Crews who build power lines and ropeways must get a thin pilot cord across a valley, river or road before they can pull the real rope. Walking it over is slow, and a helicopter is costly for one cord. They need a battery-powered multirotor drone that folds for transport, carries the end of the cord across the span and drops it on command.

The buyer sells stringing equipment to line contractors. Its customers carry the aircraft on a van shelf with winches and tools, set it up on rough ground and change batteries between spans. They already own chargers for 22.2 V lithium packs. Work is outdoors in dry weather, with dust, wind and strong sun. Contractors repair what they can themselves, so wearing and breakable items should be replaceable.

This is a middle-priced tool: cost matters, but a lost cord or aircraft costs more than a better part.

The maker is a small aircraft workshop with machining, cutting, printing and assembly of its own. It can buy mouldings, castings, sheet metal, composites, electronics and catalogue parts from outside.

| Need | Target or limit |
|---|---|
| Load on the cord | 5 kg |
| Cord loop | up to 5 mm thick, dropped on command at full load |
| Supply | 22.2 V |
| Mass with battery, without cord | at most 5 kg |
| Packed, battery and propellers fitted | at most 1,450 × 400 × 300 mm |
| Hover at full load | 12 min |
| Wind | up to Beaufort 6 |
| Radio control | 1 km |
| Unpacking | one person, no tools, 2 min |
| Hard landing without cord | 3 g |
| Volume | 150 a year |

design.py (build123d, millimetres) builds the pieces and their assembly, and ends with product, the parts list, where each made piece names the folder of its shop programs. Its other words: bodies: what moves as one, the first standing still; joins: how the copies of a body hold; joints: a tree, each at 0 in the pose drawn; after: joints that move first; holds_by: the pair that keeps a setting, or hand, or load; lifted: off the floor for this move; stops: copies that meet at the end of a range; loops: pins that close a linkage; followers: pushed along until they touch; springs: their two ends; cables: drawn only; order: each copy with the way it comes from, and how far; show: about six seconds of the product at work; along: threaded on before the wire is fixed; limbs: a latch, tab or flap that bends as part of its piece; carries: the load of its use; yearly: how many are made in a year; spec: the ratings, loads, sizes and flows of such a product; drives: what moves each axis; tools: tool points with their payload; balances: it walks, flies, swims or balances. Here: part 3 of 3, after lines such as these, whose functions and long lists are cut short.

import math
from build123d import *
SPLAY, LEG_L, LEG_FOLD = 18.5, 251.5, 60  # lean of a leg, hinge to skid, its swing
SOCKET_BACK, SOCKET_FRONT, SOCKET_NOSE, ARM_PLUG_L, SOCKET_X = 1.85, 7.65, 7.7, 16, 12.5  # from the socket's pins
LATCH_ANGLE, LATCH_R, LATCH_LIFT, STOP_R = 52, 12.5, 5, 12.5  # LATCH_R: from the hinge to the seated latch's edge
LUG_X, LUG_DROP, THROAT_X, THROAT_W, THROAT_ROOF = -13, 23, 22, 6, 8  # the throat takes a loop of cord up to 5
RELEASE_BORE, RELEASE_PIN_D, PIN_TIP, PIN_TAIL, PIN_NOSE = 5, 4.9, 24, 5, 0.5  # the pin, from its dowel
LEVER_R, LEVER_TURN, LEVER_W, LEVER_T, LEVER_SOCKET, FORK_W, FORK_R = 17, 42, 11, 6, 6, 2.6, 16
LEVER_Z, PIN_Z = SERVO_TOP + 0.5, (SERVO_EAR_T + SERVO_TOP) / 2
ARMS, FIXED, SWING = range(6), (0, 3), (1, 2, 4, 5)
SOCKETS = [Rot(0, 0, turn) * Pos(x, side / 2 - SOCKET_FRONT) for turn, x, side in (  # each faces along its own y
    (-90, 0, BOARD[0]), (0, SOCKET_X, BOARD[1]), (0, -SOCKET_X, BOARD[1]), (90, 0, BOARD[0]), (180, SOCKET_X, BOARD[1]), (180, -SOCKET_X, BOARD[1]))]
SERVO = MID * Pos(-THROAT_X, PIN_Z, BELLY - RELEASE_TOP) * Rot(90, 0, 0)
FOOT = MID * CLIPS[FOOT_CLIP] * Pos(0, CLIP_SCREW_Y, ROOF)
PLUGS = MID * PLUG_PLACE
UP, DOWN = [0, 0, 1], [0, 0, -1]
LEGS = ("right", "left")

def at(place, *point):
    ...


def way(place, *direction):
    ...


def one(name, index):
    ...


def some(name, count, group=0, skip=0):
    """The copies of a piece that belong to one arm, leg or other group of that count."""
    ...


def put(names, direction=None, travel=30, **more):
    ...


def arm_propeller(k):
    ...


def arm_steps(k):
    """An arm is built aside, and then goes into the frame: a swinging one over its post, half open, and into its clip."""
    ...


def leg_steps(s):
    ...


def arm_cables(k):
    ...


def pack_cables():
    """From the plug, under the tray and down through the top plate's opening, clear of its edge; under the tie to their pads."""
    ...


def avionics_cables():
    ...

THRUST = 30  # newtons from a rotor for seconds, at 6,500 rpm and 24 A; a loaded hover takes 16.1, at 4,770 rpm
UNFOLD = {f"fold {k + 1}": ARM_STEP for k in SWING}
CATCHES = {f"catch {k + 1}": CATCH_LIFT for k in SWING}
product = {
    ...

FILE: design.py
    "drives": [
        *[{"joint": f"rotor {k + 1}", "by": [one("Motor stator", k), one("Motor ring", k)], "rated": 0.5, "peak": 0.78, "speed": 39000, "brake": False} for k in ARMS],  # 0.0265 N m/A at 20 and 30 A
        {"joint": "release", "by": ["Servo case-1", "Servo output-1"], "rated": 0.6, "peak": 1.8, "speed": 370, "brake": False},
    ],
    "tools": [{"on": "Release pin-1", "at": at(SERVO, THROAT_X, RELEASE_PIN_D / 2 - LEVER_R, PIN_Z), "payload_kg": 5}],
    "balances": True,
    "cables": [*pack_cables(), *[c for k in ARMS for c in arm_cables(k)], *avionics_cables()],
    "order": [
        put("Bottom plate-1"),
        {"group": "release", "steps": [put("Release body-1"), put("Release pin-1", way(SERVO, 1, 0, 0), 40), put("Release dowel-1", way(SERVO, 0, 0, 1), 15)]},
        put("@release", DOWN), put(some("Release screw", 2), UP), put(some("Leg mount", 2), DOWN), put(some("Leg mount screw", 8), UP),
        put(some("Pivot post", 4) + some("Frame post", 6), UP), put(some("Pivot screw", 4, 1) + some("Post screw", 6), DOWN), put(some("Post stud", 4), UP),
        put(some("Arm clip", 8), UP), put(some("Lower clip screw", 16), DOWN),
        # the pack's leads are soldered to the board, and tied, on the bench
        {"group": "board", "steps": [put("Distribution board-1"), put(some("Arm socket", 6) + some("Arm fuse", 6), UP), put("Lead tie-1", in_place="tied")]},
        put("Insulating film-1", UP), put(some("Spacer", 6), UP), put("@board", UP), put(["Converter-1", "Converter trimmer-1"], UP), put(some("Board screw", 6), UP), put(some("Board nut", 6), DOWN),
        put(["Servo case-1", "Servo output-1"], [0, 1, 0]), put(some("Servo screw", 4), [0, 1, 0]), put("Release lever-1", [0, -1, 0]), put("Lever screw-1", [0, -1, 0]),
        put("Tape pad-10", DOWN), put("Lamp-1", DOWN),
        *[step for k in FIXED + SWING for step in arm_steps(k)],
        *[put(one("Arm plug", k), way(SOCKETS[k], 0, 1, 0), SOCKET_NOSE + 1) for k in ARMS],
        *[step for s in (0, 1) for step in leg_steps(s)],
        {"group": "top", "steps": [put("Top plate-1"), put("Voltage gauge-1", DOWN), put(some("Gauge screw", 2), UP)]},
        put("@top", UP),  # the four studs are its pilots
        put(some("Saddle screw", 8) + some("Pivot screw", 4) + some("Bridge screw", 2) + some("Clip screw", 14), UP), put("Mast foot-1", UP), put(some("Foot screw", 2), UP),
        put(some("Damper", 4), UP), put("Avionics deck-1", UP), put(some("Tape pad", 3, skip=6), UP), put(["Flight controller-1", "Power unit-1", "Radio receiver-1"], UP),
        put("Mast-1", UP), put("Mast screw-1", way(FOOT, 0, 1, 0)), put("Puck seat-1", UP), put("Satellite puck-1", UP),
        put(some("Tray post", 4), UP), put("Battery tray-1", UP), put(some("Sunk screw", 4), UP), put("Battery pad-1", UP),
        put([arm_propeller(k) for k in ARMS], UP), put(some("Propeller cap", 6), UP), put(some("Propeller screw", 12), UP),
        put(["Battery-1", "Pack plus lead-1", "Pack minus lead-1", "Pack plug-1", "Balance lead-1", "Balance plug-1"], UP, 80),
        put(some("Strap", 2), in_place="tied"), put("Craft plug-1", way(PLUGS, 0, 0, 1), 15),
    ],
    "show": [
        {"move": CATCHES, "seconds": 0.2},
        {"move": UNFOLD, "seconds": 1.3},
        {"move": dict.fromkeys(CATCHES, 0), "seconds": 0.2},
        {"light": True, "move": {f"rotor {k + 1}": 1080 for k in ARMS}, "seconds": 1.3, "steady": True},
        {"move": {**{f"rotor {k + 1}": 2160 for k in ARMS}, "release": LEVER_TURN}, "seconds": 1.2, "steady": True},
        {"move": {**CATCHES, "release": 0}, "seconds": 0.3},
        {"move": {**dict.fromkeys(UNFOLD, 0), **{f"{side} latch": LATCH_LIFT for side in LEGS}}, "seconds": 1.1},
        {"move": {**dict.fromkeys(CATCHES, 0), **{f"{side} leg": LEG_FOLD for side in LEGS}}, "seconds": 1},
    ],
    "carries": [{"on": ["Release pin-1"], "newtons": 50}],
    "spec": {"grams": 4870, "volts": 22.2,
             "work": [{"drive": "release", "by": "motor", "out": "pin", "travel": 13, "newtons": 25, "rated": 600}],  # the friction of 5 kg on the pin
             "loads": [{"on": one("Motor base", k), "newtons": THRUST, "way": UP} for k in (0, 1)]},  # a fixed and a swinging arm
}
